**Hand-over note: solar drill rover kit**

I visited a maker of plastic construction toys that sells to school suppliers and museum shops. They want a snap-together solar toy: a four-wheeled rover with a drill turning at its nose, an astronaut in the seat and a solar panel. Children from 8 years build it and learn how sunlight becomes motion. They plan 100,000 kits a year.

What they asked for:
- In full sun it drives over a smooth floor at 60 to 120 mm/s, with the drill turning as it goes. Shade stops it. The drill is for show and cuts nothing.
- No battery. The supply is 1.5 V and 0.15 W in full sun.
- The child can tip the panel at least 25 degrees either way from level, and it stays there.
- A child can follow by eye how the turning reaches the wheels.
- Built, it fits a display space 190 mm long, 95 mm wide and 105 mm high, however the panel is set. It weighs at most 100 g.
- No more than 60 pieces, put together by hand without tools or soldering.
- A finger pushes with 10 N on anything that sticks out while the other hand holds the body. Nothing may break.
- It may stand on a sunny windowsill at 60 °C.
- It must pass EN 71-1 for that age.

Nothing else has to fit the toy, so there are no interface sizes to keep.

The customer is an injection moulder. For this kit they can run at most four pairings of material and colour. They have no assembly staff: the kit leaves the plant as loose pieces in a box.

## Design

**What 0.15 W has to do**

At 1.5 V the supply gives 100 mA. I allow about 86 g, which is 0.84 N on the floor. Rolling drag at 5% of that is 0.04 N, and rubbing in 6 mm axle bores adds 0.3 × 0.84 × 3/15 = 0.05 N. Driving is therefore light work, and most of the torque goes into gear friction and the drill. The other load case is the child: 10 N on the drill tip, a wheel, the head or the panel. That load sizes the structure.

**One motor for five turning things**

A second motor for the drill would save a right-angle gear. But a 6 × 12 mm coreless motor draws 70 mA when running, and two would ask 140 mA of a 100 mA cell. One motor drives everything.

It gives 0.05 mN·m at 9,000 rpm. On 30 mm wheels the middle of the speed range is near 60 rpm. A worm would reduce the speed in little space, but a small plastic one passes only about a third of the power. At this ratio it would leave 0.05 × 284 × 0.35 = 5 mN·m. I use four spur meshes instead: three of 9 to 36 teeth and one of 9 to 40, which is 284 to 1. At 90% a mesh, the cross shaft gets 0.05 × 284 × 0.656 = 9.3 mN·m at 31.6 rpm. I estimate that rolling and drilling need 6.6, still to be tested.

The three middle gears are one acetal piece used three times, at module 0.5, loose on bought 1.5 × 12 mm steel pins.

**Gears on view at the flanks**

The gearbox is a two-part ABS core 28 mm wide. A hexagon steel shaft, 2.5 mm across flats, leaves it on both sides. Each end carries a 24-tooth gear of module 1, then two 11-tooth idlers to each 13-tooth wheel gear. The wheels turn at 31.6 × 24/13 = 58 rpm, or 92 mm/s.

One 15-tooth idler would bridge each gap with a mesh less. I spend that tenth of the torque and four more pieces because the gears on view are what the child learns from. If all the torque went to the wheels, they would still push with 9.3 × 13/24 × 0.73/15 = 0.25 N.

The output gear's sleeve runs in both core halves, and the shaft slides through it. The drive gears' 6.6 mm hubs pass through 7.4 mm holes in the side frames, so only two bores carry the shaft and the frames need not line up with them. The frame's mounts and axles are placed alike front and back, so one moulding, turned round, serves both sides.

Idlers are acetal, and the drive and wheel gears are ABS; that unlike pair runs with little friction. On the flanks, acetal runs on acetal only where two idlers meet; inside the gearbox every mesh is acetal on acetal.

**Turning the drive towards the nose**

Bevel gears need both wheels set along their axes. A crown gear lets the drill's pinion shift a little along its own axis, which suits a shaft trapped between mouldings. The drill turns at 31.6 × 40/30 × 15/10 = 63 rpm.

The drill is one ABS piece: eight fins with a spiral band through them. The band widens by 7.4 mm a turn, so no turn hides another along the draw and the mould needs no slides.

Its tip stands far out. With 10 N there, the front bearing takes 10 × 64/19.4 = 33 N. That is why the bearings are 19 mm apart, one in the bulkhead and one in a rib of the core. The stem sees 428 N·mm on about 19 mm³, or 23 MPa.

**A panel that tips and stays**

A cell of 39.4 × 44 mm must yield 0.15 W, or 87 W/m², under 9% of full sun. On the hood it would cost the rover its cockpit, so it stands behind the seat on an arm.

A friction hinge would slacken as it wears. Instead the arm's pointed head clicks into five notches, 15 degrees apart, under a springy tongue of the tray. The tray's weight asks about 0.3 mN·m, and I estimate at least 1.3 to leave a notch. The ends of a slot in the bracket stop it at 30 degrees.

**Four pairings, 29 moulds' worth of shapes**

Grey, white and transparent orange ABS and white acetal use up the four pairings. At 100,000 a year every plastic piece is injection moulded. That asks for walls of about 1 mm, 0.6 to 1 degree of draft on the deep faces, and gates in dimples or on faces that touch nothing.

Press pegs are mostly 2.5 mm, in holes with three narrow lands that the peg crushes. A full round hole that tight would press home much harder. Wheels and upper idlers snap over split pins with 0.6 mm barbs.

The motor, cell, foam tape and gear pins are bought. The cross shaft is sawn from drawn hexagon bar, tumbled and nickel plated.

**Two leads and no plug**

Cell and motor arrive soldered to one red and one black lead, 0.7 mm thick and 125 mm long. Nothing can then be threaded, so every slot on their way is open at the side. Two clamps with a 0.6 mm gap, one at the tray and one where the leads enter the core, keep tugs off the solder. Three forks hold them against the left flank, away from the gears. A slack bow allows for the tilt.

**Building it on a table**

The panel comes first and is pegged to the left core half. Motor, pins and gears are laid in from above, and the right half closes the box. The gearbox can now be tried in the sun. Then come bulkhead, hood and flanks, with the cross shaft sliding in on the left drive gear. Drill, console, seat and astronaut finish it. The drill pulls off again for cleaning; a wheel comes off once its barb is pressed in. Reaching the inner gears means taking everything off the core but the solar panel.

**Check against the brief**

- Speed: 92 mm/s by calculation, drill turning; to be tested, since the friction is an estimate.
- Supply, no battery, stops in shade: met, 1.5 V × 100 mA = 0.15 W with nothing stored.
- Panel: 30 degrees each way, met. Holding in every notch is to be tested.
- Drive visible: met when seen at a slant from above. Square from the side, the wheels cover their own gears and most of the lower idlers. The inner reduction stays hidden.
- Size: 172 mm long with the panel tipped back, 84 wide, 94.5 high; met.
- Mass: I aimed at 75 g; the pieces add up to nearer 86 g. Under 100 g, to be weighed.
- Pieces: 52, met.
- By hand, without tools: to be tested. I expect about 30 N a peg, and the right core half meets five at once, or 150 N. If a child can't rock it home peg by peg, the lands in these five pegs' holes must be eased.
- Four pairings, no plant assembly: met; the soldered leads are bought in.
- 60 °C: ABS softens only near 100 °C and stays stiff, but the grip of the press fits after a hot day is to be tested, and so is the panel's tongue, which is always bent by 0.4 mm.
- EN 71-1: to be tested. The open gears can nip, but at stall the drive gear pushes with only 15/12 = 1.25 N. A finger that turns a wheel by its rim brings more: 10 × 15/6.5 = 23 N at the wheel's gear. Unless that proves harmless, a guard of the transparent orange ABS must cover the nip.
- 10 N finger: partly missed. The model still lacks the changes called for below, to the drill's stem and its socket, the arm and the seat's peg.
  - Wheel: 22 N at the bore's end, 5.9 mm beyond the slit's floor, on about 7 mm³ gives 19 MPa, under half of ABS's yield. The axle is sound; the frame's 1 mm plate round it is to be tested.
  - Panel: with the tray's rear edge tipped up, a sideways push on it puts 460 N·mm on the arm's tenon. At 3.6 mm thick sideways the tenon would see 43 MPa and, as ABS yields near 40, might stay bent. Tenon and arm are therefore 5 mm thick sideways, which gives 460/(5 × 5²/6) = 22 MPa in the tenon and 426/14.6 = 29 MPa in the arm, where its pockets thin it: met by calculation at room temperature. At 60 °C ABS yields nearer 30, which leaves the arm no margin, so it must be made thicker at its pockets. The foot's socket round the tenon is to be tested. At the tilt stop the lugs under the tray take about 80 N; to be tested.
  - Head: pushed forward, the figure tips over the cushion's front edge, pulls on its seat peg with 296/8.2 = 36 N and may pop off, as it goes in with only about 30; the peg must be longer or tighter, and is then to be tested.
  - Drill: pushed at its tip, the stem holds at 23 MPa, but it wedges in the shaft's 5.5 mm deep socket with 428/3.7 = 116 N, or 428/10 = 43 N once the stem is lengthened as below; to be tested. Twisted at its rim against held wheels the drill sees 0.22 N·m, about twice what I expect the teeth to bear. Missed. Before release, the drill's stem and the shaft's eight-sided socket must be made round, and the stem must reach 15 mm into the hollow shaft and slip there at 10 to 30 mN·m, above the 15/2 = 7.5 that the stalled motor can bring. A finger up to 22 mm ahead of the shaft wedges the stem with 22 and 32 N and so adds 0.3 × 54 × 3.6 = 58, which still leaves it below the 110 or so that the teeth bear. What gives that grip has still to be worked out: it asks for only 10/(0.3 × 3.6) = 9 to 28 N in all, and a crushed peg presses with about 30/0.3 = 100. So a springy tongue must do the gripping, while the rest of the stem stays stiff enough for the finger. The slipping stem costs no piece, but its grip is to be tested, new and after a day at 60 °C, also with the finger pushing the drill sideways.

One more weak spot: with the sun ahead and lower than about 30 degrees, or 45 once the panel is tipped fully towards it, the helmet shades the cell. The rover may then stop in full sun. Either the arm must grow longer, with its stress worked out anew, or the customer must say whether that heading matters; this question is still open.

design.py (build123d, millimetres) builds the pieces and their assembly, and ends with product, the parts list, where each made piece names the folder of its shop programs. Its other words: bodies: what moves as one, the first standing still; joins: how the copies of a body hold; joints: a tree, each at 0 in the pose drawn; holds_by: the pair that keeps a setting, or hand, or load; stops: copies that meet at the end of a range; couples: gears, screws, belts and cables; followers: pushed along until they touch; rolls: how it runs on the floor; cables: drawn only; order: each copy with the way it comes from, and how far; show: about six seconds of the product at work; along: threaded on before the wire is fixed; limbs: a latch, tab or flap that bends as part of its piece; yearly: how many are made in a year; spec: the ratings, loads, sizes and flows of such a product; turn: leaves its place by turning; drives: what moves each axis; tools: tool points with their payload. Part 1 of 2:

FILE: design.py
"""Solar drill rover kit: a snap-together toy. One solar cell feeds one motor, which turns four wheels and the drill.

x runs to the rear, z up, and the left side is -y. Sizes across the rover are heights on LEFT: how far out to the left.
"""
from functools import cache
from math import acos, atan2, cos, degrees, hypot, pi, radians, sin, sqrt, tan

from build123d import *

PLAN, LEFT, END = Plane.XY, Plane.XZ, Plane.YZ  # sketches in (x, y), (x, z) and (y, z)
CUT, KEEP = Mode.SUBTRACT, Mode.INTERSECT
SIDES = (1, -1)  # left, right


def polar(radius, angle, centre=(0, 0)):
    return centre[0] + radius * cos(radians(angle)), centre[1] + radius * sin(radians(angle))


# ---- Mouldings and fits
WALL, CLEAR_WALL, DRAFT, LONG_DRAFT = 1.0, 1.1, 1.0, 0.6
PEG, PEG_LENGTH, BIG_PEG = 2.5, 3.0, 3.4
CRUSH, PLAY, FLOAT = 0.04, 0.2, 0.15  # crush fit and running fit on the diameter; end float
BIG_CRUSH = 0.06  # for the wider pegs, whose bosses give more
BOSS, LOBE = 4.6, 0.12  # round a peg's hole; the room between the hole's three lands
GATE_SINK = 0.3  # a dimple keeps the gate's pip off the running faces

# ---- Open side trains: the right one is the same as the left
MODULE, BACKLASH = 1.0, 0.2
DRIVE_TEETH, IDLER_TEETH, WHEEL_TEETH = 24, 11, 13
GEAR_WIDTH, GEAR_GAP = 4.0, 0.6
DRIVE_PHASE = 10.5  # the angle between a tooth and a mock screw
SHAFT = (0, 30)
WHEEL_RADIUS = 15.0
UPPER_IDLER = polar(MODULE * (DRIVE_TEETH + IDLER_TEETH) / 2, -14.5, SHAFT)
LOWER_IDLER = polar(MODULE * IDLER_TEETH, -88, UPPER_IDLER)
AXLE = (LOWER_IDLER[0] + sqrt((MODULE * (IDLER_TEETH + WHEEL_TEETH) / 2) ** 2 - (WHEEL_RADIUS - LOWER_IDLER[1]) ** 2), WHEEL_RADIUS)
PIVOT, BARB, BARB_WIDTH, BARB_HEIGHT, WINDOW_REACH = 5.0, 0.6, 2.6, 1.3, 1.1
AXLE_D, AXLE_ROOT, AXLE_RING, SLIT = 6.0, 3.5, 11.0, 1.2  # the axle is unslit for the length of its root
IDLER_GATE, WHEEL_GATE = (4.9, 0), (5.8, 0)  # on the back of a tooth
HUB_GATE, SLEEVE_GATE, GATE_NOTCH = (0, 2.3), (0, 1.9), 0.6  # in a notch in the end of the drive gear's hub and of the output gear's sleeve
FRAME_BACK, FRAME_FACE = 16.3, 20.1
FRAME_MOUNT, MOUNT_D = (36.5, 16.7), 6.2
MOUNT_PEG, MOUNT_GRIP = 4.4, 5.5
FRAME_STAYS, STAY_D = [(end * 9.0, 28.3) for end in SIDES], 3.6  # two more pegs hold the frame's top, through the side panel
DRIVE_HUB, HUB_PASSAGE = 6.6, 7.4  # the hub passes clear through panel and frame: only the core carries the cross shaft
WHEEL_STEP, WHEEL_BACK, WHEEL_RIM, WHEEL_HUB_TOP = 5.0, 7.9, 21.9, 9.4  # from the frame's face
TREADS, TREAD_HEIGHT = 6, 0.25
IDLER_NECK, WHEEL_NECK = FRAME_FACE + GEAR_GAP + GEAR_WIDTH + FLOAT, FRAME_FACE + WHEEL_HUB_TOP + FLOAT
SNAP_PINS = [((end * x, z), *rest) for end in SIDES  # centre, diameter, neck, the way that the barb looks, the slit's floor, and the tongue's back from the centre
             for (x, z), *rest in ((UPPER_IDLER, PIVOT, IDLER_NECK, 180, FRAME_FACE, 0.85), (AXLE, AXLE_D, WHEEL_NECK, 90, FRAME_FACE + AXLE_ROOT, 1.65))]
FRAME_HALF = [(5.5, 38.2, 7), (7.6, 33.6), (25.3, 28.8), (30, 22.6), (36.9, 21, 6), (36.9, 7.4, 7),
              (24, 7.4, 5), (21, 9.6), (12.5, 9.6), (10.3, 12.5), (6, 21)]
FRAME = FRAME_HALF + [(-x, *rest) for x, *rest in FRAME_HALF[::-1]]

# ---- Gearbox
FINE_MODULE, FINE_BACKLASH = 0.5, 0.1
PINION_TEETH, GEAR_TEETH, OUTPUT_TEETH, PINION_SHIFT = 9, 36, 40, 0.3
CROWN_SPUR_TEETH, CROWN_TEETH, DRILL_TEETH = 30, 15, 10
DRILL_MODULE, DRILL_SHIFT = 0.8, 0.25
STAGE = FINE_MODULE * (PINION_TEETH + GEAR_TEETH) / 2
THIRD = polar(FINE_MODULE * (PINION_TEETH + OUTPUT_TEETH) / 2, 22, SHAFT)
SECOND = polar(STAGE, 22, THIRD)
FIRST = polar(STAGE, -85, SECOND)
MOTOR = polar(STAGE, 215, FIRST)
DRILL_Z = 39.6
CROWN = (-sqrt((FINE_MODULE * (OUTPUT_TEETH + CROWN_SPUR_TEETH) / 2) ** 2 - (DRILL_Z - SHAFT[1]) ** 2), DRILL_Z)
COMPOUND_WHEEL, COMPOUND_LENGTH, WEB = 1.2, 5.0, 0.9
FIRST_AT, SECOND_AT, THIRD_AT, CROWN_AT = -3.0, -0.4, 2.2, 2.4  # where each gear begins
CROWN_TIP, CROWN_ROOT, CROWN_IN, CROWN_OUT = 3.4, 5.1, 5.8, 6.9  # face teeth: from the drill's axis, and from their own
CROWN_REST = (CROWN[0] - 6, DRILL_Z)  # a post behind the mesh keeps the crown from rocking out of it
OUTPUT_AT, OUTPUT_WIDTH = CROWN_ROOT, CROWN_AT + COMPOUND_LENGTH - CROWN_ROOT
GEAR_PINS = [(FIRST, FIRST_AT), (SECOND, SECOND_AT), (THIRD, THIRD_AT), (CROWN, CROWN_AT)]
PIN_D, PIN_LENGTH = 1.5, 12.0  # ISO 2338
PIN_BOSS, FINE_PLAY = 3.4, 0.15
HEX, HEX_LENGTH, HEX_PLAY, HEX_LAND = 2.5, 42.0, 0.06, 0.5
HEX_CRUSH = 0.09  # on the three ribs in a drive gear's socket
SLEEVE, SLEEVE_FLOAT = 5.0, 0.3  # the output gear's two round journals, at their ends
MOTOR_D, MOTOR_LENGTH, MOTOR_SHAFT, MOTOR_SHAFT_LENGTH, MOTOR_AT = 6.0, 12.0, 0.8, 3.5, -0.8  # coreless motor, size 0612
MOTOR_PINION_LENGTH, MOTOR_TAG = 3.0, 1.4
CRADLE_AT = THIRD_AT + COMPOUND_WHEEL + 0.8  # the mouth of the motor's cradle stops short of the third gear's wheel

# ---- Core and bulkhead
HALF, NOSE_HALF = 14.0, 12.7
DECK, NOSE_TOP, SKIRT_FOOT, TAIL = 51.0, 48.3, 37.0, 36.3
BELLY, ARCH, NOSE, STEP = 16.5, 18.2, -37.1, -22.0
HEEL = [(TAIL - 3, BELLY), (TAIL, BELLY + 3)]  # the corner that the frame's socket fills
CORE = [(NOSE, NOSE_TOP), (NOSE, 22), (-32.5, ARCH), (2, ARCH), (7, BELLY), *HEEL, (TAIL, DECK), (STEP, DECK), (STEP, NOSE_TOP)]
CORE_WALL, NOSE_WALL = 1.1, 1.2  # the nose cradles the drill's shaft
NOSE_WINDOWS, WINDOW_HALF = [(NOSE + 2, -26, 46, DECK), (NOSE - 1, NOSE + 2, 23.5, 32)], 8.0  # the bulkhead closes them
DECK_WINDOW = (-6, 2, 49, DECK + 1)  # the seat closes it
CORE_PEGS = [(-24, 24.2), (-4, 45.8)]
PANEL_PEGS = [(-16, 27.5), (27, 41.5)]
SEAT_PEG, CONSOLE_PEG, DECK_GRIP = (5, 2.5), (-16, 2.5), 2.9  # they stand on the deck, close by the seam
HUMP, HUMP_TOP, HUMP_HALF, HUMP_STUD = (14, 25), 53.3, 10.3, (18.5, 6.5)
HUMP_SIDE = [(HUMP[0], DECK - 1), (HUMP[0], DECK + 1), (HUMP[0] + 1.2, HUMP_TOP), (HUMP[1], HUMP_TOP), (HUMP[1], DECK - 1)]
FINGER_TAB = [(24, 52.1), (31.5, 52.9), (31.5, 54.3), (27.5, 54.3), (26, 53.2), (24, 53.2)]
TAB_RIB = [(24, DECK - 0.5), (29.5, DECK - 0.5), (29.5, 53.2), (24, 52.6)]
CAP = (-12.6, 43.0)
SOCKET, SOCKET_D = (-33.6, 30.1), 5.4
CATCH, CATCH_BARB = (-29.1, -26.1, 39.0, 42.0), 0.85  # x, z and height of the barb that holds the bulkhead
TONGUE_ROOT = -35.1
REAR_SLOT, FRONT_SLOT = (18, 25.5, 47.0, 48.5), (-38.2, -33.5, 44.9, 46.4)
FRONT, CHIN, CHEEK_END, BULKHEAD_TOP = -43.5, -38.6, -22.3, 49.9

# ---- Side panels: the outline, and the fields that stand proud of it
PANEL_BACK, PANEL_FACE, PANEL_RAISED = 14.05, 15.5, 16.2
HEX_WINDOW = (-24.8, 34.4)
PANEL = [(-39, 46), (-22.3, 46), (-19.8, 41.5), (-2.5, 41.5), (-2.5, 47.8), (38, 47.8), (38.3, 44), (39.8, 41.5), (39.8, 38.2), (38.8, 37.4),
         (38.8, 32.8), (39.8, 32), (39.8, 29.5), (37.3, 24.2), (31, 20.3), (-36.3, 20.3), (-38.7, 23.5), (-35.8, 28.6), (-35.2, 32.6), (-39, 35.5)]
PANEL_FIELDS = [[(-38.4, 45.5), (-22.7, 45.5), (-19.9, 40.6), (-18, 39), (-7, 37), (-7, 33), (-30, 30.8), (-32, 34.3), (-35.5, 33.7), (-38.4, 35.9)],
                [(-37.9, 23.6), (-35.2, 28), (-31, 28.9), (-7, 31.4), (-7, 20.9), (-36, 20.9)],
                [(-2, 43.8), (16.6, 43.8), (14.6, 40.6), (16.8, 36.6), (20.4, 36.6), (17, 30), (17, 21), (-6, 21), (-6, 40.6), (-2, 40.8)],
                [(16.6, 40.6), (18.8, 43.9), (30.2, 43.9), (27.6, 38.2), (18, 38.2)],
                [(31.8, 43.8), (37.4, 43.8), (37.8, 39.6), (35, 39.6), (35, 31), (36.4, 29), (35.2, 24),
                 (30.6, 21), (18.4, 21), (18.4, 29.8), (21.9, 36.6), (28.6, 36.6)]]

# ---- Drill: heights run forward from the fins' root
DRILL_X, FINS, FIN_AT_HUB, FIN_AT_RIM = -45.0, 8, 1.6, 1.3
FIN = [(0, 0), (4, 0), (18, 2, 0.8), (19.3, 7.6), (23, 10.7, 1.2), (8.1, 22.5), (1.7, 41), (0, 41)]
DRILL_LENGTH, DRILL_HUB = 43.8, 2.2
BAND_RADIUS, BAND_GROWTH, BAND_AT, BAND_LEAD, BAND_WIDTH, BAND_THICK = 13.2, 7.4, 11.4, 11.3, 10.8, 1.4
BAND_TURNS = (-1.25, 0.625)
BAND_FILLED = -1.0  # to this turn the pockets between band and hub are shallow, as their steel would be needles
STEM, STEM_LENGTH = 7.2, 5.5  # the fins run back into the corners of an octagon
STEM_CRUSH, STEM_PLAY = 0.08, 0.04  # every other corner of the shaft's socket grips its fin; the rest are free
JOURNAL, BARREL = 10.0, 11.2
DRILL_PINION_AT, DRILL_RIB = CROWN[0] - CROWN_IN + 0.5, (-24.7, -23.1)  # x
BARREL_AT = (DRILL_RIB[0] - FLOAT, NOSE + NOSE_WALL + 0.25)  # x of its shoulders, between the core's rib and nose
DRILL_BOSS, DRILL_BOSS_D = (-42.0, DRILL_X + 0.4), 12.8

# ---- Hood: rows of x, half width, top
HOOD_FOOT, HOOD_END = 50.0, -19.3
HOOD_TIER = [(-43.2, 5.4, 55.6), (-39.4, 11.3, 56.1), (-31.5, 11.7, 57.8), (-24, 11.8, 58.7), (-16.6, 11.8, 58.8), (-11.8, 11.8, 52.9)]
HOOD_CAB = [(-33.9, 6.7, 65.3), (-28, 6.8, 66.4), (-22.5, 6.8, 66.6), (-20.5, 6.7, 66.1)]
HOOD_NOSE = [(-42.9, 4.6, 56), (-41.8, 6.4, 58), (-39.9, 6.7, 63.4), (-38.6, 6.7, 64.1), (-33.9, 6.7, 64.1)]
HOOD_NOTCH = [(-39.2, 69), (-38.35, 60, 2.1), (-34.1, 60, 2.1), (-33.3, 69)]
HOOD_SKIRT = [(-25.6, 53), (-25.6, 50.3), (-24.4, 50.2), (-22, 46.2), (-21.7, 42), (-17, 37.6, 3), (-8, 37.6, 3), (-0.3, 45), (-0.3, 50.4), (-2.4, 53)]
PODS = [(56, -31.6, 9.9, HOOD_END + 0.2), (62, -29.3, 9.5, HOOD_END - 0.2), (63.1, -28.6, 8.4, HOOD_END - 0.7)]  # z, front, half width, rear
POD_EYE = (7.3, 9.1, 59.0, 61.6)
CAP_D, CAP_SEAT = 8.4, 15.0

# ---- Seat, levers and figure
CUSHION, SEAT_HALF, SEAT_BACK_HALF, SEAT_FRONT, SEAT_REAR = 55.2, 10.4, 8.6, -7.7, 11.2
SEAT_BACK = [(6.4, DECK), (7.2, 59), (10.2, 66.5, 4), (10.8, 75.3, 2), (14.7, 75.3, 1.8), (12.0, DECK)]
CONSOLE_HALF, CONSOLE_TOP = 9.9, 62.3
LEVER, LEVER_D = (-16.1, 8.0), 3.1
HIP_X, LAP = 0.9, 61.3
HIP_PEG, WAIST_PEG = 4.4, 7.0
LEG_POCKET = [(-11.4, 1.2), (-2.8, 1.2), (-1.2, 3.3), (4.5, 3.3), (4.5, 5.1), (-11.4, 5.1)]
# Rows of z, front, back, half width and the chest's radius.
TORSO = [(LAP, -4.9, 6.0, 6.45, 3.0), (66, -4.0, 6.7, 6.38, 3.0), (70.5, -2.9, 7.3, 6.3, 3.0), (73.4, -1.4, 7.5, 6.15, 3.0), (75, 0.8, 7.3, 5.6, 2.8)]
SHOULDER, SHOULDER_AT, ELBOW, HAND_Z, HAND_HEIGHT = (3.9, 71.1), 6.5, (-6.0, 66.9), 66.3, 4.5
HEAD, HEAD_RADIUS, VISOR_AT, EYE = (4.0, 84.8), 9.3, -3.2, 3.4
EAR = [(-0.4, 10.5, -3.8, 2.2), (3.5, 10.2, -3.7, 1.6), (5.4, 9.0, -3.5, 0.2)]  # x, half width, foot and top, about the head's centre
NECK = 75.8
HELMET_SEAM, TORSO_SEAM, SEAM_DEPTH = 2.3, 3.3, 0.2  # x of each seam, the helmet's from the head's centre
NECK_PEG, NECK_GRIP = 3.6, 4.0

# ---- Panel arm, tray and cell
TILT, LEAN = (59.3, 65.6), 28
TILT_RANGE = 30
ARM_LENGTH, ARM_WIDTH, ARM_HALF = 23.0, 5.5, 2.5
TRUNNION, TRUNNION_END = 3.0, 5.8
FINGER_FLANK, FINGER_TIP = 2.85, 0.4  # the arm's pointed head: from the tilt axis to each flank, and its tip's radius
FINGER_APEX = FINGER_FLANK / sin(radians(TILT_RANGE))
NOTCHES, NOTCH_FLANK, NOTCH_LEAN, NOTCH_FOOT = 5, 33, 1 / 3, 4.2  # each notch leans a third of its tilt, so no flank that the head climbs is steeper than 38 degrees to the tongue
LEAF, LEAF_SLIT = (-11.0, 3.2, -2.0, 2.0), 1.1  # x and y of the springy tongue in the tray's floor
LEAF_PRELOAD = 0.4  # it is moulded sloping: over the tilt axis, so much lower than it sits on the arm's tip
TENON, SOCKET_WALL = (5.0, 5.0, 6.0), 1.4
FOOT_PEGS, FOOT_EYE, FOOT_WEB = [(33.2, 44.6), (33.2, 35.0)], 4.4, 2.8
FOOT_LOW, FOOT_HIGH = FOOT_PEGS[1][1] - FOOT_EYE / 2, FOOT_PEGS[0][1] + FOOT_EYE / 2
BRACKET = (22.0, 23.4, 2.4, 5.4)  # length, width; underside and top over the tilt axis
TRAY = (42.5, 47.2, 9.7)  # length, width; top over the tilt axis
TRAY_PEG = (7.5, 8.2)
CLIP_WIDTH, CLIP_LIP = 14.0, 0.5
CLIP_WINDOW = (6.8, 21.8)  # frees the wall from the floor, so that it springs aside
CELL = (39.4, 44.0, 2.0)
PAD, PAD_Y, TRAY_RIB_Y, TRAY_RIB = (24.0, 7.0, 1.0), -7.0, 11.5, 0.9

# ---- The way of the two leads: every slot is open, so the wired cell and motor are laid in, never threaded
TERMINALS, LEAD_D = (3.0, 18.5), 0.7
LEAD_NOTCH, LEAD_CLAMP, LEAD_PINCH = 1.5, 0.6, 1.3  # a clamp's width and the gap that its tongue leaves; a slot that pinches both leads
BRACKET_EXIT = (4.0, 4.3)  # y, and height over the tilt axis
ARM_GROOVE = (-0.3, -15.5, -12.0)  # across the arm, and from and to along it
CORE_ENTRY = (ARM_HALF + LEAD_CLAMP / 2, FOOT_HIGH + 0.1 + LEAD_NOTCH / 2)  # height to the left, and z
LEAD_FORKS = [((30.1, 39.3), -90), ((29.3, 30.0), -90), ((22.0, MOTOR[1]), 180)]  # on the left flank: place and heading


# ---------------------------------------------------------------- sketches and features
def outline(points, inset=0.0):
    """A face through corners (u, v) or (u, v, radius), its sides moved in by inset."""
    if sum(a[0] * b[1] - b[0] * a[1] for a, b in zip(points, points[1:] + points[:1])) < 0:
        points = points[::-1]
    corners = []
    for before, here, after in zip(points[-1:] + points[:-1], points, points[1:] + points[:1]):
        corner = Vector(here[:2])
        come, go = (corner - Vector(before[:2])).normalized(), (Vector(after[:2]) - corner).normalized()
        corner += Vector(-come.Y - go.Y, come.X + go.X) * inset / (1 + come.dot(go))
        turn = atan2(come.cross(go).Z, come.dot(go))
        reach = max(here[2] - inset * turn / abs(turn), 0.1) * abs(tan(turn / 2)) if len(here) > 2 else 0
        corners.append((corner - come * reach, come, corner + go * reach))
    edges = []
    for (start, way, end), following in zip(corners, corners[1:] + corners[:1]):
        if start != end:
            edges.append(Edge.make_tangent_arc(start, way, end))
        edges.append(Edge.make_line(end, following[0]))
    return Face(Wire(edges))


def box(u0, u1, v0, v1, radius=None):
    return [(u, v, radius) if radius else (u, v) for u, v in ((u0, v0), (u1, v0), (u1, v1), (u0, v1))]


def centred(length, width, radius=None, at=(0, 0)):
    return box(at[0] - length / 2, at[0] + length / 2, at[1] - width / 2, at[1] + width / 2, radius)


def lobe(at, d, wall):
    """A round boss, joined to the upright wall at u = wall."""
    far, low, high = at[0] + (d / 2 if wall < at[0] else -d / 2), at[1] - d / 2, at[1] + d / 2
    return [(wall, low), (far, low, d / 2 - 0.1), (far, high, d / 2 - 0.1), (wall, high)]


def regular(sides, across_flats, at=(0, 0), phase=0):
    return [polar(across_flats / 2 / cos(pi / sides), phase + 360 * k / sides, at) for k in range(sides)]


def hexagon(across_flats, at=(0, 0)):
    return regular(6, across_flats, at)


def mirrored(points):
    """Half an outline and its image about v = 0."""
    return points + [(p[0], -p[1], *p[2:]) for p in points[::-1]]


def upright(rows):
    """An outline seen from the end, from rows of height and half width."""
    return [(p[1], p[0], *p[2:]) for p in mirrored(rows)]


def turned(points, angle):
    return [(*polar(hypot(*p[:2]), degrees(atan2(p[1], p[0])) + angle), *p[2:]) for p in points]


def placed(points, at, angle):
    return [(at[0] + u, at[1] + v, *rest) for u, v, *rest in turned(points, angle)]


def drafted(sketch, start, end, draft, edge, on, mode):
    """sketch(inset), drawn out from start to end. It narrows by the draft, and its far edge is chamfered by edge."""
    if not draft and not edge:
        return extrude(on.offset(start) * sketch(0), end - start, dir=on.z_dir, mode=mode)
    way, shoulder = (1 if end > start else -1), abs(end - start) - abs(edge)
    lean = shoulder * tan(radians(draft))
    levels = [(start, 0), (start + way * shoulder, lean)] + [(end, lean + edge)] * bool(edge)
    return loft([on.offset(height) * sketch(inset) for height, inset in levels], ruled=True, mode=mode)


def slab(points, start, end, draft=0.0, edge=0.0, on=PLAN, mode=Mode.ADD, inset=0.0):
    return drafted(lambda more: outline(points, inset + more), start, end, draft, edge, on, mode)


def post(at, d, start, end, draft=0.0, edge=0.0, on=PLAN, mode=Mode.ADD):
    return drafted(lambda inset: Face(Wire.make_circle(d / 2 - inset, Plane(at))), start, end, draft, edge, on, mode)


def peg(at, d, start, end, on=PLAN, draft=0.0):
    """A press peg with its lead-in."""
    return post(at, d, start, end, draft, 0.3, on)


def crush_bore(at, d):
    """Three narrow lands, which a round peg of size d crushes: the lobes between them give, so a thumb presses it home."""
    tight = d - (BIG_CRUSH if d > PEG else CRUSH)
    return [(*corner, tight / 2 - LOBE) for corner in regular(3, tight, at, 15)]


def crush_socket(points):
    """For a shaft of that outline: free at the corners, with a ridge to crush in the middle of each side."""
    socket = []
    for here, after in zip(points, points[1:] + points[:1]):
        for spot, room in ((Vector(here), 0.06), ((Vector(here) + Vector(after)) / 2, -CRUSH / 2)):
            spot += spot.normalized() * room
            socket.append((spot.X, spot.Y))
    return socket


def peg_hole(at, d, mouth, floor, on=PLAN, draft=0.0):
    """The tight hole for a peg of size d, with a lead-in at its mouth."""
    slab(crush_bore(at, d), mouth, floor, draft, on=on, mode=CUT)
    post(at, d + 0.4, mouth, mouth + (0.3 if floor > mouth else -0.3), 45, on=on, mode=CUT)


def involute(angle):
    return tan(angle) - angle


def gear(module, teeth, backlash, shift=0.0, addendum=1.0, phase=0.0, inset=0.0):
    """The face of a 20 degree spur gear, with a tooth at the angle phase. Each gear of a pair gives half the backlash."""
    pressure, pitch = radians(20), module * teeth / 2
    base, tip, root = pitch * cos(pressure), pitch + module * (addendum + shift) - inset, pitch - module * (1.25 - shift) - inset
    thick = module * (pi / 2 + 2 * shift * tan(pressure)) - backlash / 2 - 2 * inset
    foot = max(base, root)
    radii = [foot + (tip - foot) * f for f in (0, 0.1, 0.35, 0.65, 1)]
    spread = [degrees(thick / pitch / 2 + involute(pressure) - involute(acos(base / r))) for r in radii]
    edges = []
    for k in range(teeth):
        middle, step = phase + 360 * k / teeth, 360 / teeth
        up, down = ([polar(r, middle + way * s) for r, s in zip(radii, spread)] for way in (-1, 1))
        floor = [polar(root, middle + a) for a in (spread[0], step / 2, step - spread[0])]
        edges += [Edge.make_spline([Vector(p) for p in up]), Edge.make_line(up[-1], down[-1]),
                  Edge.make_spline([Vector(p) for p in down[::-1]]), Edge.make_three_point_arc(*floor)]
        if foot > root:
            edges += [Edge.make_line(down[0], floor[0]), Edge.make_line(floor[2], polar(foot, middle + step - spread[0]))]
    return Face(Wire(edges))


def open_gear(teeth, start, end, phase=0.0):
    """A gear of the side trains, drafted from start to end."""
    return drafted(lambda inset: gear(MODULE, teeth, BACKLASH, phase=phase, inset=inset), start, end, LONG_DRAFT, 0, PLAN, Mode.ADD)


def fine_pinion():
    return gear(FINE_MODULE, PINION_TEETH, FINE_BACKLASH, PINION_SHIFT, 0.9)


def fine_wheel(teeth, addendum, phase=0.0):
    return gear(FINE_MODULE, teeth, FINE_BACKLASH, -PINION_SHIFT, addendum, phase)


def meshed(centre, teeth, phase, other, other_teeth):
    """The angle of a tooth of the gear at other, in mesh with the gear at centre."""
    line = degrees(atan2(other[1] - centre[1], other[0] - centre[0]))
    return line + 180 + 180 / other_teeth - (phase - line) * teeth / other_teeth


FOOT_NOTCH = box(33.5, TAIL + 1, FOOT_LOW - 0.1, FOOT_HIGH + 0.1)  # for the arm foot
ENTRY_NOTCH = box(TAIL - 1.4, TAIL + 1, FOOT_HIGH, CORE_ENTRY[1] + LEAD_NOTCH / 2)  # over it, for the leads
CORE_FLANK = [(STEP, ARCH), (2, ARCH), (7, BELLY), *HEEL, (TAIL, DECK), (0, DECK), (0, SKIRT_FOOT), (STEP, SKIRT_FOOT)]
CATCH_WINDOW = box(CATCH[0] - 0.3, CATCH[1] + 0.05, CATCH[2] - 0.2, CATCH[3] + 0.2)
OUTPUT_PHASE = meshed(CROWN, CROWN_SPUR_TEETH, 0, SHAFT, OUTPUT_TEETH)
SLEEVE_END = HALF + SLEEVE_FLOAT


# ---------------------------------------------------------------- body
def core_half(side):
    """What the two halves of the gearbox share; the left one (1) holds the motor, the right one (-1) has the pegs."""
    inner, nose_inner = side * (HALF - WALL), side * (NOSE_HALF - WALL)
    outer, nose_outer = side * HALF, side * NOSE_HALF
    with BuildPart() as half:
        slab(CORE, 0, outer, LONG_DRAFT, 0.4, LEFT)
        slab(HUMP_SIDE, 0, side * HUMP_HALF, LONG_DRAFT, 0.3, LEFT)
        slab(FINGER_TAB, 0, side * 1.8, on=LEFT)
        slab(TAB_RIB, 0, side * 0.9, on=LEFT)
        post((HUMP_STUD[0], -side * HUMP_STUD[1]), 2.6, HUMP_TOP - 0.5, HUMP_TOP + 0.1, edge=0.15)
        post(FRAME_MOUNT, MOUNT_D + 0.5, 0, outer, LONG_DRAFT, on=LEFT)
        # The flank steps in under the bulkhead's cheek and the hood's skirt.
        slab([(-45, 10), (STEP, 10), (STEP, SKIRT_FOOT), (0, SKIRT_FOOT), (0, 55), (-45, 55)], nose_outer, outer, on=LEFT, mode=CUT)
        slab([(max(x, NOSE + NOSE_WALL - CORE_WALL), z) for x, z in CORE], 0, nose_inner, LONG_DRAFT, on=LEFT, mode=CUT, inset=CORE_WALL)
        slab(CORE_FLANK, nose_inner, inner, on=LEFT, mode=CUT, inset=CORE_WALL + 0.2)
        slab(box(HUMP[0] + 1.6, HUMP[1] - 1.1, DECK - 3, HUMP_TOP - 1.1), 0, side * (HUMP_HALF - WALL), LONG_DRAFT, on=LEFT, mode=CUT)
        for window in (*NOSE_WINDOWS, DECK_WINDOW):
            slab(box(*window), 0, side * WINDOW_HALF, LONG_DRAFT, on=LEFT, mode=CUT)
        # A springy tongue, free on three sides, carries the barb for the bulkhead's cheek
        slab(box(TONGUE_ROOT, CATCH[1] + 1.3, CATCH[2] - 3.5, CATCH[3] + 3.5, 1.5), nose_inner, nose_outer, on=LEFT, mode=CUT)
        slab(box(TONGUE_ROOT, *CATCH[1:]), nose_inner, nose_outer, on=LEFT)
        barb = [(CATCH[0], -0.2), (CATCH[0], 0), (CATCH[1] - 0.6, CATCH_BARB), (CATCH[1], CATCH_BARB), (CATCH[1], -0.2)]
        slab([(x, -side * (NOSE_HALF + height)) for x, height in barb], *CATCH[2:])
        # Sockets for the side frame, the side panel, the cap and the arm foot
        peg_hole(FRAME_MOUNT, MOUNT_PEG, outer, side * (HALF - MOUNT_GRIP - 0.2), LEFT, LONG_DRAFT)
        post(FRAME_MOUNT, MOUNT_PEG - 0.2, side * (HALF - MOUNT_GRIP - 0.2), side * (4.4 if side > 0 else 1.2), DRAFT, on=LEFT, mode=CUT)
        for at in (*PANEL_PEGS, *FRAME_STAYS):
            post(at, BOSS, inner, side * (HALF - PEG_LENGTH), on=LEFT)
            peg_hole(at, PEG, outer, side * (HALF - PEG_LENGTH), LEFT)
        slab(box(*REAR_SLOT), outer, side * 10.5, on=LEFT, mode=CUT)
        post(CAP, 5.6, nose_inner, side * 8.4, DRAFT, on=LEFT)
        slab(lobe(SOCKET, 7.2, NOSE + 0.7), nose_inner, side * 8.6, DRAFT, on=LEFT)
        post(SOCKET, SOCKET_D - 0.6, nose_outer, side * 9.7, DRAFT, on=LEFT, mode=CUT)
        for at in FOOT_PEGS:
            slab(lobe(at, BOSS + 0.2, TAIL - 0.6), side * (HALF - 0.7), side * ARM_HALF, LONG_DRAFT, on=LEFT)
            peg_hole(at, PEG, side * ARM_HALF, side * (ARM_HALF + PEG_LENGTH + 0.2), LEFT)
            post(at, 2.3, side * (ARM_HALF + PEG_LENGTH), inner, DRAFT, on=LEFT, mode=CUT)
        slab(FOOT_NOTCH, 0, side * ARM_HALF, on=LEFT, mode=CUT)
        for x, y in (SEAT_PEG, CONSOLE_PEG):
            peg((x, -side * y), PEG, DECK - 0.5, DECK + DECK_GRIP)
        # Bearings for the gear pins, the cross shaft and the drill shaft
        pin_hole, pin_depth = (PIN_D - 0.02, PIN_LENGTH / 2) if side > 0 else (PIN_D + 0.1, -PIN_LENGTH / 2 - 0.6)
        for at, begins in GEAR_PINS:
            middle = begins + COMPOUND_LENGTH / 2
            tip = middle + side * (COMPOUND_LENGTH / 2 + FLOAT)
            post(at, PIN_BOSS, tip, side * (NOSE_HALF - 0.7 if at[0] < 0 else HALF - 0.7), -DRAFT, on=LEFT)
            post(at, pin_hole, tip, middle + pin_depth, on=LEFT, mode=CUT)
            post(at, PIN_D + 0.4, tip, tip + side * 0.25, 45, on=LEFT, mode=CUT)
        peg_hole(CAP, BIG_PEG, nose_outer, side * 9.3, LEFT)  # cut after the crown gear's boss, which stands close by
        mouth = OUTPUT_AT + WEB + SLEEVE_FLOAT + 0.2 if side > 0 else PEG_LENGTH - SLEEVE_END - 0.3  # on the right, the pegs enter before the journal
        post(SHAFT, SLEEVE + 2.5, inner, mouth, LONG_DRAFT, on=LEFT)
        post(SHAFT, SLEEVE + FINE_PLAY, side * SLEEVE_END, mouth, -LONG_DRAFT, on=LEFT, mode=CUT)
        post(SHAFT, SLEEVE + 1.2, mouth, mouth + side * 0.55, 45, on=LEFT, mode=CUT)
        slab(box(*DRILL_RIB, DRILL_Z - JOURNAL / 2 - 1.5, NOSE_TOP - 0.7), side * (NOSE_HALF - 0.7), 0, LONG_DRAFT, on=LEFT)
        post((0, DRILL_Z), JOURNAL + PLAY, DRILL_RIB[0] - 0.1, DRILL_RIB[1] + 0.1, on=END, mode=CUT)
        post((0, DRILL_Z), JOURNAL + 0.6, NOSE - 1, NOSE + 2, on=END, mode=CUT)  # cradles the shaft until the bulkhead bears it
        if side > 0:
            for at in CORE_PEGS:
                post(at, BOSS, 0, NOSE_HALF - 0.7, -LONG_DRAFT, on=LEFT)
                post(at, 2.3, PEG_LENGTH, nose_inner, DRAFT, on=LEFT, mode=CUT)
            for at in (*CORE_PEGS, FRAME_MOUNT):
                peg_hole(at, PEG, 0, PEG_LENGTH + 0.3, LEFT)
            # The motor's cradle: a tight seat, a shoulder, and a slot for the leads
            post(MOTOR, MOTOR_D + 2.4, CRADLE_AT, HALF - 0.7, -LONG_DRAFT, on=LEFT)
            slab(crush_bore(MOTOR, MOTOR_D), MOTOR_AT + MOTOR_LENGTH, CRADLE_AT, -LONG_DRAFT, on=LEFT, mode=CUT)
            post(MOTOR, MOTOR_D + 0.9, CRADLE_AT, CRADLE_AT + 0.5, 45, on=LEFT, mode=CUT)
            post(MOTOR, MOTOR_D - 1.2, MOTOR_AT + MOTOR_LENGTH, inner, DRAFT, on=LEFT, mode=CUT)
            slab(box(MOTOR[0], MOTOR[0] + 5.5, MOTOR[1] - 1.3, MOTOR[1] + 1.3), 2, inner, LONG_DRAFT, on=LEFT, mode=CUT)
            post(CROWN_REST, 1.8, CROWN_AT + COMPOUND_LENGTH + FLOAT, NOSE_HALF - 0.7, -DRAFT, on=LEFT)
            # The leads are clamped where they enter, and three forks pinch them against the flank, far from the gears
            slab(ENTRY_NOTCH, 0, CORE_ENTRY[0] + LEAD_CLAMP / 2, on=LEFT, mode=CUT)
            for at, heading in LEAD_FORKS:
                for way in SIDES:
                    slab(placed(box(-0.9, 0.9, way * LEAD_PINCH / 2, way * (LEAD_PINCH / 2 + 1.3)), at, heading), inner, inner - 3.5, LONG_DRAFT, 0.25, LEFT)
        else:
            for at in CORE_PEGS:
                post(at, 3.4, 0, -(NOSE_HALF - 0.7), -DRAFT, on=LEFT)
            for at in (*CORE_PEGS, FRAME_MOUNT):
                peg(at, PEG, 0, PEG_LENGTH, LEFT)
            # A post keeps the motor in its cradle, and a tongue closes the leads' clamp
            post(MOTOR, 2.0, MOTOR_AT - MOTOR_SHAFT_LENGTH - 0.4, -(HALF - 0.7), -DRAFT, on=LEFT)
            slab(centred(WALL, LEAD_NOTCH - 0.15, at=(TAIL - WALL / 2, CORE_ENTRY[1])), 0, CORE_ENTRY[0] - LEAD_CLAMP / 2, on=LEFT)
    return half.part


def make_core_left():
    return core_half(1)


def make_core_right():
    return core_half(-1)


def make_bulkhead():
    mount = (-FRAME_MOUNT[0], FRAME_MOUNT[1])
    with BuildPart() as room:
        slab([(FRONT + WALL, NOSE_TOP + 0.05), (-15, NOSE_TOP + 0.35), (-15, 10), (CHIN + WALL, 10), (CHIN + WALL, 26.3), (FRONT + WALL, 32)], -HALF, HALF, on=LEFT)
        slab(mirrored([(FRONT + WALL, 9.2), (-39, NOSE_HALF + 0.05), (-15, NOSE_HALF + 0.27)]), 5, 55, mode=KEEP)
    with BuildPart() as bulkhead:
        slab([(FRONT, 49.4), (-24.4, BULKHEAD_TOP, 3), (CHEEK_END, 46), (CHEEK_END, 23), (-34, 15), (CHIN, 16), (CHIN, 25.8), (FRONT, 31.5)], -HALF, HALF, on=LEFT)
        slab(mirrored([(FRONT, 9.8), (-39.6, HALF), (-20, HALF)]), 5, 55, mode=KEEP)
        chamfer(bulkhead.edges().filter_by(lambda edge: edge.bounding_box().min.Z > 49.3 and abs(edge.center().Y) < HALF - 0.1 and edge.center().X < CHIN), 0.3)
        slab(upright([(10, HALF), (48.9, HALF), (BULKHEAD_TOP, HALF - 0.5)]), FRONT, -20, on=END, mode=KEEP)  # bevel along the cheeks
        for side in SIDES:  # a sunk field in each corner
            slab([(x, side * y) for x, y in ((FRONT, 11.5), (-41.65, 11.5), (-39.75, 13.55), (FRONT, 13.65))], 34, 48, mode=CUT)
        add(room.part, mode=CUT)
        post(mount, MOUNT_D + 0.2, -HALF, HALF, on=LEFT)
        slab([(CHIN + 0.5, 18), (mount[0] + 1.2, 18), (mount[0] + 1.2, 19.6), (CHIN + 0.5, 20.6)], 0.5 - HALF, HALF - 0.5, on=LEFT)
        post((0, DRILL_Z), DRILL_BOSS_D, *DRILL_BOSS, on=END)
        for side in SIDES:
            post(SOCKET, SOCKET_D, side * 12, side * HALF, on=LEFT, mode=CUT)
            slab(box(*FRONT_SLOT), side * 12, side * HALF, on=LEFT, mode=CUT)
            slab(CATCH_WINDOW, side * 12, side * HALF, on=LEFT, mode=CUT)
            slab(centred(1.3, 15, at=(side * 4.6, 40)), FRONT, FRONT - 0.5, 10, on=END)  # upright ribs
            slab([(FRONT + 0.3, 31.5), (FRONT + 0.3, 29), (CHIN + 0.3, 23), (CHIN + 0.3, 27)], side * 4.9, side * 6.1, on=LEFT)  # gussets
            slab([(CHIN + 0.3, 25.6), (CHIN - 1.8, 23), (CHIN - 1.8, 18.6), (CHIN + 0.3, 17.6)], side * 9.2, side * 10.4, on=LEFT)
            peg_hole(mount, MOUNT_PEG, side * HALF, side * (HALF - MOUNT_GRIP - 0.2), LEFT, LONG_DRAFT)
            post(mount, MOUNT_PEG - 0.2, side * (HALF - MOUNT_GRIP - 0.2), side * 0.6, DRAFT, on=LEFT, mode=CUT)
        post((0, DRILL_Z), JOURNAL + 0.3, *DRILL_BOSS, on=END, mode=CUT)
        post((0, DRILL_Z), JOURNAL + 0.9, DRILL_BOSS[0], DRILL_BOSS[0] - 0.35, 45, on=END, mode=CUT)
    return bulkhead.part


@cache
def make_side_panel_left():
    raised = dict(start=PANEL_FACE, end=PANEL_RAISED, draft=35, on=LEFT)
    engraved = dict(start=PANEL_RAISED, end=PANEL_RAISED - 0.45, draft=20, on=LEFT, mode=CUT)
    with BuildPart() as hollow:  # the back follows the raised fields
        slab(PANEL, PANEL_BACK, PANEL_FACE - WALL, on=LEFT, inset=CLEAR_WALL)
        for field in PANEL_FIELDS:
            slab(field, PANEL_BACK, PANEL_RAISED - WALL, on=LEFT, inset=CLEAR_WALL + 0.1)
        slab(box(-22.4, -11.4, 32.6, 43), PANEL_FACE - WALL, PANEL_RAISED, on=LEFT, mode=CUT)
        post(HEX_WINDOW, 9.6, PANEL_FACE - WALL, PANEL_RAISED, on=LEFT, mode=CUT)
        slab(box(-32.6, -28, 33.5, 37.5), PANEL_FACE - WALL, PANEL_RAISED, on=LEFT, mode=CUT)
        post(SOCKET, SOCKET_D + 2.8, PANEL_BACK, PANEL_RAISED, on=LEFT, mode=CUT)
        for at in PANEL_PEGS:
            post(at, PEG + 1, PANEL_BACK, PANEL_RAISED, on=LEFT, mode=CUT)
    with BuildPart() as panel:
        slab(PANEL, PANEL_BACK, PANEL_FACE, edge=0.25, on=LEFT)
        for field in PANEL_FIELDS:
            slab(field, **raised)
        slab(box(-2, 37.6, 44.8, 47.3), **raised)  # belt line
        slab([(36.4, 31.2), (39.2, 31.2), (39.2, 29.6), (37.4, 27)], PANEL_FACE, PANEL_FACE + 0.4, 20, on=LEFT)
        add(hollow.part, mode=CUT)
        slab([(-17.2, 35.3), (-14.4, 35.7), (-12.6, 34.3), (-15.4, 33.9)], **engraved)
        slab([(-21.3, 41.2), (-19.9, 41.9), (-18.2, 39.7), (-19.2, 39.0)], **engraved)
        slab([(-31.4, 36.3), (-29, 36.1), (-29, 34.7), (-31.2, 34.8)], **engraved)
        slab([(-20.8, 35.1), (-16.8, 35.2), (-15.9, 34.1), (-20.8, 33.9)], PANEL_RAISED, PANEL_RAISED - 0.25, 20, on=LEFT, mode=CUT)
        with BuildPart():  # rims round the socket and under the cap
            post(SOCKET, SOCKET_D + 2.6, **raised)
            post(CAP, CAP_D + 3.2, **raised)
            slab(PANEL, PANEL_FACE, PANEL_RAISED, 35, on=LEFT, mode=KEEP, inset=0.3)
        post(HEX_WINDOW, 8.6, PANEL_RAISED, PANEL_RAISED - 0.4, 30, on=LEFT, mode=CUT)
        post(HEX_WINDOW, 7.2, PANEL_FACE, PANEL_RAISED, 15, on=LEFT)
        slab(hexagon(4.8, HEX_WINDOW), PANEL_BACK, PANEL_RAISED, on=LEFT, mode=CUT)
        for at, d in ((CAP, CAP_D + 1), (SOCKET, SOCKET_D + 0.4), (SHAFT, HUB_PASSAGE), *((stay, STAY_D + 0.6) for stay in FRAME_STAYS)):
            post(at, d, PANEL_BACK, PANEL_RAISED, on=LEFT, mode=CUT)
        for at in PANEL_PEGS:
            peg(at, PEG, PANEL_BACK, HALF - PEG_LENGTH, LEFT)
        for x0, x1, z0, z1 in (FRONT_SLOT, REAR_SLOT):
            slab(box(x0 + 0.15, x1 - 0.15, z0 + 0.05, z1 - 0.45), PANEL_BACK + 0.6, HALF - WALL + 0.1, on=LEFT)
    return panel.part


def make_side_panel_right():
    with BuildPart() as panel:
        add(mirror(make_side_panel_left(), about=LEFT, mode=Mode.PRIVATE))
    return panel.part


def tier_section(x, half, top):
    """Across the hood's lower tier: a flared foot, a leaning side and a chamfered shoulder."""
    shoulder = min(1.0, (top - 52.2) / 2)
    upper = half - 0.09 * (top - 52)
    flank = [(HOOD_FOOT, half + 0.7), (HOOD_FOOT + 0.7, half + 0.65), (52, half), (top - shoulder, upper), (top, upper - shoulder)]
    return END.offset(x) * outline(upright(flank))


def vault(x, half, top, foot=53.0, crown=0.9):
    """Across the hood's cab: leaning sides under an arched roof."""
    eaves = half - 0.07 * (top - 57)
    foot_half = half + 0.07 * (57 - foot)
    corners = [(eaves, top), (foot_half, foot), (-foot_half, foot), (-eaves, top)]
    edges = [Edge.make_line(a, b) for a, b in zip(corners, corners[1:])] + [Edge.make_three_point_arc(corners[-1], (0, top + crown), corners[0])]
    return END.offset(x) * Face(Wire(edges))


def hood_room():
    """The hollow under the hood, open downward"""
    def section(x, half, top):
        side, roof = half - CLEAR_WALL, top - CLEAR_WALL
        return END.offset(x) * outline(upright([(45, half - 0.7), (roof - 0.6, side - 0.45), (roof, side - 1.1)]))

    (nose_x, nose_half, nose_top), (corner_x, *corner), front, rear = HOOD_TIER[:4]
    end = HOOD_END - CLEAR_WALL
    with BuildPart() as room:
        loft([section(nose_x + CLEAR_WALL, nose_half - 0.4, nose_top), section(corner_x + 0.8, *corner), section(*front), section(*rear),
              section(end, *rear[1:])], ruled=True)
        loft([vault(x, half - CLEAR_WALL, top - CLEAR_WALL) for x, half, top in [(-32.5, *HOOD_CAB[0][1:]), HOOD_CAB[1], (-21.8, *HOOD_CAB[2][1:])]], ruled=True)
        slab(box(-39.2, -31, -5.2, 5.2), 53, 58.6, 6)
        slab(box(-29.6, -21.4, -8.6, 8.6), 55, 61.7, 3)
        slab([(end, 44), (end - 0.3, 58), (-22.1, 70), (-32.2, 70), (-32.7, 58.8), (-41.6, 58.8), (-42, 44)], -HALF, HALF, on=LEFT, mode=KEEP)
    return room.part


def make_hood():
    with BuildPart() as skirt:
        slab(HOOD_SKIRT, -HALF, HALF, on=LEFT)
        slab(upright([(35, HALF), (50.9, HALF), (52.6, 12.9)]), -30, 2, on=END, mode=KEEP)
    with BuildPart() as cab:
        loft([vault(*row) for row in HOOD_NOSE], ruled=True)
        loft([vault(*row) for row in HOOD_CAB])
        loft([vault(*HOOD_CAB[-1]), vault(HOOD_END, 6.7, 59)], ruled=True)
        slab(HOOD_NOTCH, -8, 8, on=LEFT, mode=CUT)
    with BuildPart() as hood:
        loft([tier_section(*row) for row in HOOD_TIER], ruled=True)
        add(cab.part)
        add(skirt.part)
        # Pods on the shoulders, each with an oblong eye.
        loft([PLAN.offset(z) * outline(mirrored([(front - 2, 6), (front, half), (rear, half)])) for z, front, half, rear in PODS], ruled=True)
        for side in SIDES:
            slab(box(side * POD_EYE[0], side * POD_EYE[1], *POD_EYE[2:]), -34, -29.9, 2, on=END, mode=CUT)
            slab(hexagon(5.6, (-21.4, 55)), side * 10.8, side * 12.9, 16, on=LEFT)
            slab([(-25, 50.4), (-16.6, 50.4), (-18.2, 53.1), (-22.6, 53.1)], side * 11, side * (HALF - 0.1), 4, on=LEFT)
            post((-21.4, 55.2), 3.0, side * 12.9, side * 12.5, 25, on=LEFT, mode=CUT)  # the boss is dished, between two bars
            for x in (-25.3, -17.9):
                slab(centred(1.0, 2.4, at=(x, 55.2)), side * 11, side * 12.1, 8, on=LEFT)
            slab([(-37.4, 51.4, 0.6), (-35.8, 51.4, 0.6), (-36.5, 55, 0.6), (-38.1, 55, 0.6)], side * 10.8, side * 12.1, 4, on=LEFT)
            slab([(-37.0, 51.9), (-36.4, 51.9), (-36.9, 54.5), (-37.5, 54.5)], side * 12.1, side * 11.9, 20, on=LEFT, mode=CUT)
            slab(box(side * 3.0, side * 4.6, HOOD_FOOT, 54.9), -42.5, -43.9, 4, on=END)  # ribs on the nose
            post(CAP, CAP_D - 0.3, side * HALF, side * CAP_SEAT, on=LEFT)
        # The grille in the nose.
        slab(upright([(57.2, 2.9), (59.2, 5.1), (62.2, 4.9)]), -44, -39.9, 2, on=END, mode=CUT)
        slab(upright([(57.0, 1.7), (59.3, 3.3), (60.8, 3.2)]), -39.8, -40.6, 8, on=END)
        slab(centred(3.4, 1.2, at=(0, 58.7)), -40.4, -41.2, 5, on=END)
        add(hood_room(), mode=CUT)
        slab(box(HOOD_END + 0.2, 2, -CONSOLE_HALF - 0.3, CONSOLE_HALF + 0.3), 45, 64, -LONG_DRAFT, mode=CUT)
        slab(box(SEAT_FRONT - 0.4, 2, -SEAT_HALF - 0.3, SEAT_HALF + 0.3), 50, 54, mode=CUT)
        slab(box(STEP - 0.5, 4, -NOSE_HALF - 0.25, NOSE_HALF + 0.25), 35, DECK, LONG_DRAFT, mode=CUT)
        slab(box(-30, STEP, -NOSE_HALF - 0.1, NOSE_HALF + 0.1), 45, HOOD_FOOT, mode=CUT)
        post(CAP, BIG_PEG + 0.1, -CAP_SEAT, CAP_SEAT, on=LEFT, mode=CUT)
    return hood.part


def make_cap():
    with BuildPart() as cap:
        with BuildSketch(LEFT):
            with BuildLine():
                Polyline((0, 3.1), (0, 0), (CAP_D / 2, 0), (CAP_D / 2 - 0.05, 2.1))
                ThreePointArc((CAP_D / 2 - 0.05, 2.1), (2.2, 2.85), (0, 3.1))
            make_face()
        revolve(axis=Axis.Z)
        for k in range(4):
            post(polar(3.0, 45 + 90 * k), 1.7, 3.2, 2.2, mode=CUT)
            post(polar(3.0, 45 + 90 * k), 1.1, 2.1, 2.85, edge=0.2)
        post((0, 0), 2.7, 3.2, 2.7, mode=CUT)
        post((0, 0), 1.6, 2.6, 3.25, edge=0.25)
        peg((0, 0), BIG_PEG, 0, 9.5 - CAP_SEAT)
    return cap.part


# ---------------------------------------------------------------- running gear
def barb_window(at, d, neck, way):
    """Under each barb a window lets the mould's core through"""
    with BuildPart(mode=Mode.PRIVATE) as window:
        slab(placed(box(d / 2 - 0.45, d / 2 + WINDOW_REACH, -BARB_WIDTH / 2, BARB_WIDTH / 2), at, way), neck, FRAME_BACK + 0.6, -LONG_DRAFT, on=LEFT)
    return window.part


def snap_pin(at, d, neck, way, floor, back):
    """A split pivot on the side frame. A thin tongue carries the barb; the stiff half bears the load and fills the bore to its end, so nothing cocks off."""
    tip, top = d - 2 * (neck - FRAME_FACE) * tan(radians(LONG_DRAFT)), neck + BARB_HEIGHT
    post(at, d, FRAME_FACE, neck, LONG_DRAFT, on=LEFT)
    add(barb_window(at, d, neck, way), mode=CUT)
    with BuildPart(mode=Mode.PRIVATE) as head:
        post(at, tip + 2 * BARB, neck, top, edge=1.0, on=LEFT)
        slab(placed(box(0, d, -BARB_WIDTH / 2, BARB_WIDTH / 2), at, way), neck, top, on=LEFT, mode=KEEP)
        post(at, tip, neck, top, edge=0.6, on=LEFT)
    add(head.part)
    slab(placed(box(back - SLIT, back, -d, d), at, way), top, floor, LONG_DRAFT, on=LEFT, mode=CUT)
    slab(placed(box(-d, back - SLIT / 2, -d, d), at, way), top, neck - 0.35, on=LEFT, mode=CUT)


def make_side_frame():
    mounts, axles = ([(end * x, z) for end in SIDES] for x, z in (FRAME_MOUNT, AXLE))
    plate = FRAME_FACE - WALL
    with BuildPart() as room:
        slab(FRAME, FRAME_BACK, plate, DRAFT, on=LEFT, inset=WALL)
        for mount, axle in zip(mounts, axles):  # a ring behind each axle ties it to the mount
            post(mount, MOUNT_D + 0.6, plate, FRAME_BACK, DRAFT, on=LEFT, mode=CUT)
            post(axle, AXLE_RING, plate, FRAME_BACK, DRAFT, on=LEFT, mode=CUT)
            post(axle, AXLE_RING - 2 * WALL, FRAME_BACK, plate - 0.7, DRAFT, on=LEFT)
    with BuildPart() as frame:
        slab(FRAME, FRAME_BACK, FRAME_FACE, DRAFT, 0.3, LEFT)
        for mount in mounts:
            post(mount, MOUNT_D + 0.2, FRAME_BACK, FRAME_FACE - 1.2, DRAFT, 0.3, LEFT)
        add(room.part, mode=CUT)
        post(SHAFT, HUB_PASSAGE, FRAME_FACE, FRAME_BACK, on=LEFT, mode=CUT)
        for end, mount, axle, stay in zip(SIDES, mounts, axles, FRAME_STAYS):
            upper, lower = ((end * x, z) for x, z in (UPPER_IDLER, LOWER_IDLER))
            recess = [(end * 8.2, 31.4), (end * 12.4, 30.3), (end * 11.2, 26), (end * 7.4, 26)]
            post(mount, MOUNT_D, FRAME_BACK, HALF, DRAFT, 0.2, LEFT)
            peg(mount, MOUNT_PEG, HALF, HALF - MOUNT_GRIP, LEFT, LONG_DRAFT)
            post(mount, MOUNT_PEG - 2.4, HALF - MOUNT_GRIP, FRAME_BACK + 1.2, LONG_DRAFT, on=LEFT, mode=CUT)
            post(stay, STAY_D, plate, HALF, LONG_DRAFT, on=LEFT)
            peg(stay, PEG, HALF, HALF - PEG_LENGTH, LEFT)
            slab(recess, plate + 0.1, plate - 0.4, on=LEFT, inset=-0.8)
            slab(recess, FRAME_FACE, FRAME_FACE - 0.4, 10, on=LEFT, mode=CUT)
            post(upper, PIVOT + 1.4, FRAME_FACE, plate - 0.4, on=LEFT)
            post(lower, PIVOT, FRAME_FACE, IDLER_NECK - 0.3, LONG_DRAFT, 0.4, LEFT)
            post(lower, PIVOT - 2.2, plate, IDLER_NECK - 1.4, DRAFT, on=LEFT, mode=CUT)
            post(axle, AXLE_D + 0.7, FRAME_FACE, FRAME_FACE + 0.45, 45, on=LEFT)  # eases the root
        for pin in SNAP_PINS:
            snap_pin(*pin)
        for axle in axles:
            post(axle, AXLE_D - 3, plate - 0.7, FRAME_FACE + AXLE_ROOT - 1.5, DRAFT, on=LEFT, mode=CUT)
    return frame.part

def make_drive_gear():
    face, dome = GEAR_WIDTH + 0.3, GEAR_WIDTH + 1.1
    hub_end, shaft_end = (height - FRAME_FACE - GEAR_GAP for height in (SLEEVE_END, HEX_LENGTH / 2 + FLOAT))
    with BuildPart() as drive:
        open_gear(DRIVE_TEETH, 0, GEAR_WIDTH, DRIVE_PHASE)
        revolve(LEFT * outline([(0, GEAR_WIDTH), (9.4, GEAR_WIDTH), (9.3, face), (3, dome), (0, dome)]), Axis.Z)
        post((0, 0), 19.0, 0, GEAR_WIDTH - WALL - 0.1, DRAFT, mode=CUT)
        post((0, 0), DRIVE_HUB + 0.4, GEAR_WIDTH - WALL, 0, DRAFT)
        post((0, 0), DRIVE_HUB, 0, hub_end, LONG_DRAFT, 0.2)  # its end stops on the output gear's sleeve, just off the core
        post((0, 0), 4.6, dome, shaft_end + WALL, DRAFT, mode=CUT)
        slab(hexagon(HEX + HEX_PLAY), hub_end, shaft_end, mode=CUT)
        for k in range(3):  # the steel flattens three sharp ribs, which grip alike whatever the sizes' scatter
            rib = mirrored([((HEX - HEX_CRUSH) / 2, 0.05), (HEX / 2 + 0.1, HEX_LAND / 2)])
            slab(turned(rib, 30 + 120 * k), hub_end, shaft_end)
        post((0, 0), 1.6, shaft_end, shaft_end + WALL, mode=CUT)
        post((0, 0), 3.5, hub_end, hub_end + 0.5, 45, mode=CUT)
        slab(centred(1.4, 2.4, at=HUB_GATE), hub_end, hub_end + GATE_NOTCH, mode=CUT)
        for k in range(4):  # mock screws in their scoops
            slab(turned([(3.5, -2.1, 2), (9, -2.4), (9, 2.4), (3.5, 2.1, 2)], 90 * k), dome, face + 0.05, mode=CUT)
            post(polar(5.6, 90 * k), 3.9, dome, GEAR_WIDTH - 0.1, mode=CUT)
            post(polar(5.6, 90 * k), 3.1, GEAR_WIDTH - 0.1, face + 0.3, edge=0.25)
            for slot in ((2.4, 0.6), (0.6, 2.4)):
                slab(centred(*slot, at=polar(5.6, 90 * k)), dome, face - 0.1, mode=CUT)
    return drive.part


def make_idler():
    with BuildPart() as idler:
        open_gear(IDLER_TEETH, 0, GEAR_WIDTH)
        post((0, 0), PIVOT + 2.8, 0, FLOAT - GEAR_GAP)
        Hole((PIVOT + PLAY) / 2)
        post((0, 0), PIVOT + 1.0, FLOAT - GEAR_GAP, FLOAT - GEAR_GAP + 0.45, 45, mode=CUT)
        post(IDLER_GATE, 1.9, 0, GATE_SINK, 15, mode=CUT)
    return idler.part


def make_wheel():
    drum, hub = WHEEL_RADIUS - TREAD_HEIGHT, AXLE_D / 2 + 1.1
    lean = (WHEEL_RIM - WHEEL_BACK) * tan(radians(LONG_DRAFT))
    with BuildPart() as room:
        revolve(LEFT * outline([(hub + 0.1, WHEEL_STEP + WALL), (9.4, WHEEL_STEP + WALL), (9.5, WHEEL_BACK + WALL), (13.42, WHEEL_BACK + WALL),
                                (13.58, WHEEL_RIM), (0, WHEEL_RIM), (0, WHEEL_HUB_TOP), (hub, WHEEL_HUB_TOP)]), Axis.Z)
        for k in range(TREADS):  # pairs of ribs, long and short in turn
            top = WHEEL_RIM - (7 if k % 2 else 1.7)
            for y in (-1.75, 1.75):
                loft([PLAN.offset(z) * outline(turned(box(reach, 14, y - thick / 2, y + thick / 2), 360 * k / TREADS))
                      for z, reach, thick in ((WHEEL_BACK + 0.8, 9.7, 1.25), (top, 13.2, 0.95))], ruled=True, mode=CUT)
    with BuildPart() as tread:
        post((0, 0), 2 * WHEEL_RADIUS, WHEEL_BACK, WHEEL_RIM - 1, LONG_DRAFT)
        for k in range(TREADS):
            slab(turned(box(13, 16, -1.0, 1.0), 360 * k / TREADS), WHEEL_BACK, WHEEL_RIM, -LONG_DRAFT, mode=CUT)
            slab(turned(box(13, 16, -1.3, 1.3), 360 * (k + 0.5) / TREADS), WHEEL_RIM - 4, WHEEL_RIM, -9, mode=CUT)
    with BuildPart() as wheel:
        revolve(LEFT * outline([(0, WHEEL_STEP), (10.4, WHEEL_STEP), (10.6, WHEEL_BACK), (drum, WHEEL_BACK), (drum - lean, WHEEL_RIM, 0.3), (0, WHEEL_RIM)]), Axis.Z)
        add(tread.part)
        add(room.part, mode=CUT)
        open_gear(WHEEL_TEETH, WHEEL_STEP, GEAR_GAP)
        post((0, 0), AXLE_D + 3.2, GEAR_GAP, FLOAT)
        post((0, 0), AXLE_D + PLAY, 0, WHEEL_HUB_TOP, LONG_DRAFT, mode=CUT)
        post((0, 0), AXLE_D + 1.2, FLOAT, FLOAT + 0.55, 45, mode=CUT)
        post(WHEEL_GATE, 2.2, GEAR_GAP, GEAR_GAP + GATE_SINK, 15, mode=CUT)
    return wheel.part


# ---------------------------------------------------------------- drill
def drill_ridge(radius):
    """The height at which the drill is thickest and its mould parts: a cone along the band's rear edge."""
    return BAND_AT + 0.3 - (radius - BAND_RADIUS) * BAND_LEAD / BAND_GROWTH


def band_section(turn):
    """Across the spiral band that winds through the fins, drafted both ways from the ridge."""
    radius, rear = BAND_RADIUS + BAND_GROWTH * turn, BAND_AT - BAND_LEAD * turn
    inside, front = radius - BAND_THICK, rear + BAND_WIDTH
    corners = [(radius, rear), (radius - 0.13, front), (inside + 0.1, front), (inside, drill_ridge(inside)), (inside + 0.04, rear)]
    return Rot(0, 0, 360 * turn) * (LEFT * outline(corners))


def fill_section(turn):
    """Across the web that joins the band's inner end to the hub."""
    radius, rear = BAND_RADIUS + BAND_GROWTH * turn, BAND_AT - BAND_LEAD * turn
    return Rot(0, 0, 360 * turn) * (LEFT * outline(box(1, radius - BAND_THICK / 2, rear + 2, rear + BAND_WIDTH - 2)))


def make_drill():
    def wedge(radius, thick):
        ridge, end = drill_ridge(radius), thick / 2 - 40 * tan(radians(LONG_DRAFT))
        return END.offset(radius) * outline(upright([(ridge - 40, end), (ridge, thick / 2), (ridge + 40, end)]))

    with BuildPart() as fin:
        slab(FIN, -1, 1, on=LEFT)
        slab(regular(FINS, STEM), 0, -STEM_LENGTH, LONG_DRAFT, 0.3)
        loft([wedge(1, FIN_AT_HUB), wedge(24, FIN_AT_RIM)], ruled=True, mode=KEEP)
    first, last = BAND_TURNS
    with BuildPart() as drill:
        revolve(LEFT * outline([(0, -STEM_LENGTH), (DRILL_HUB - 0.35, -STEM_LENGTH), (DRILL_HUB + 0.02, drill_ridge(DRILL_HUB)),
                                (DRILL_HUB - 0.12, DRILL_LENGTH, 1.9), (0, DRILL_LENGTH)]), Axis.Z)
        with PolarLocations(0, FINS):
            add(fin.part)
        loft([band_section(first + (last - first) * k / 45) for k in range(46)])
        loft([fill_section(first + 0.01 + (BAND_FILLED - first - 0.01) * k / 6) for k in range(7)])
    return drill.part
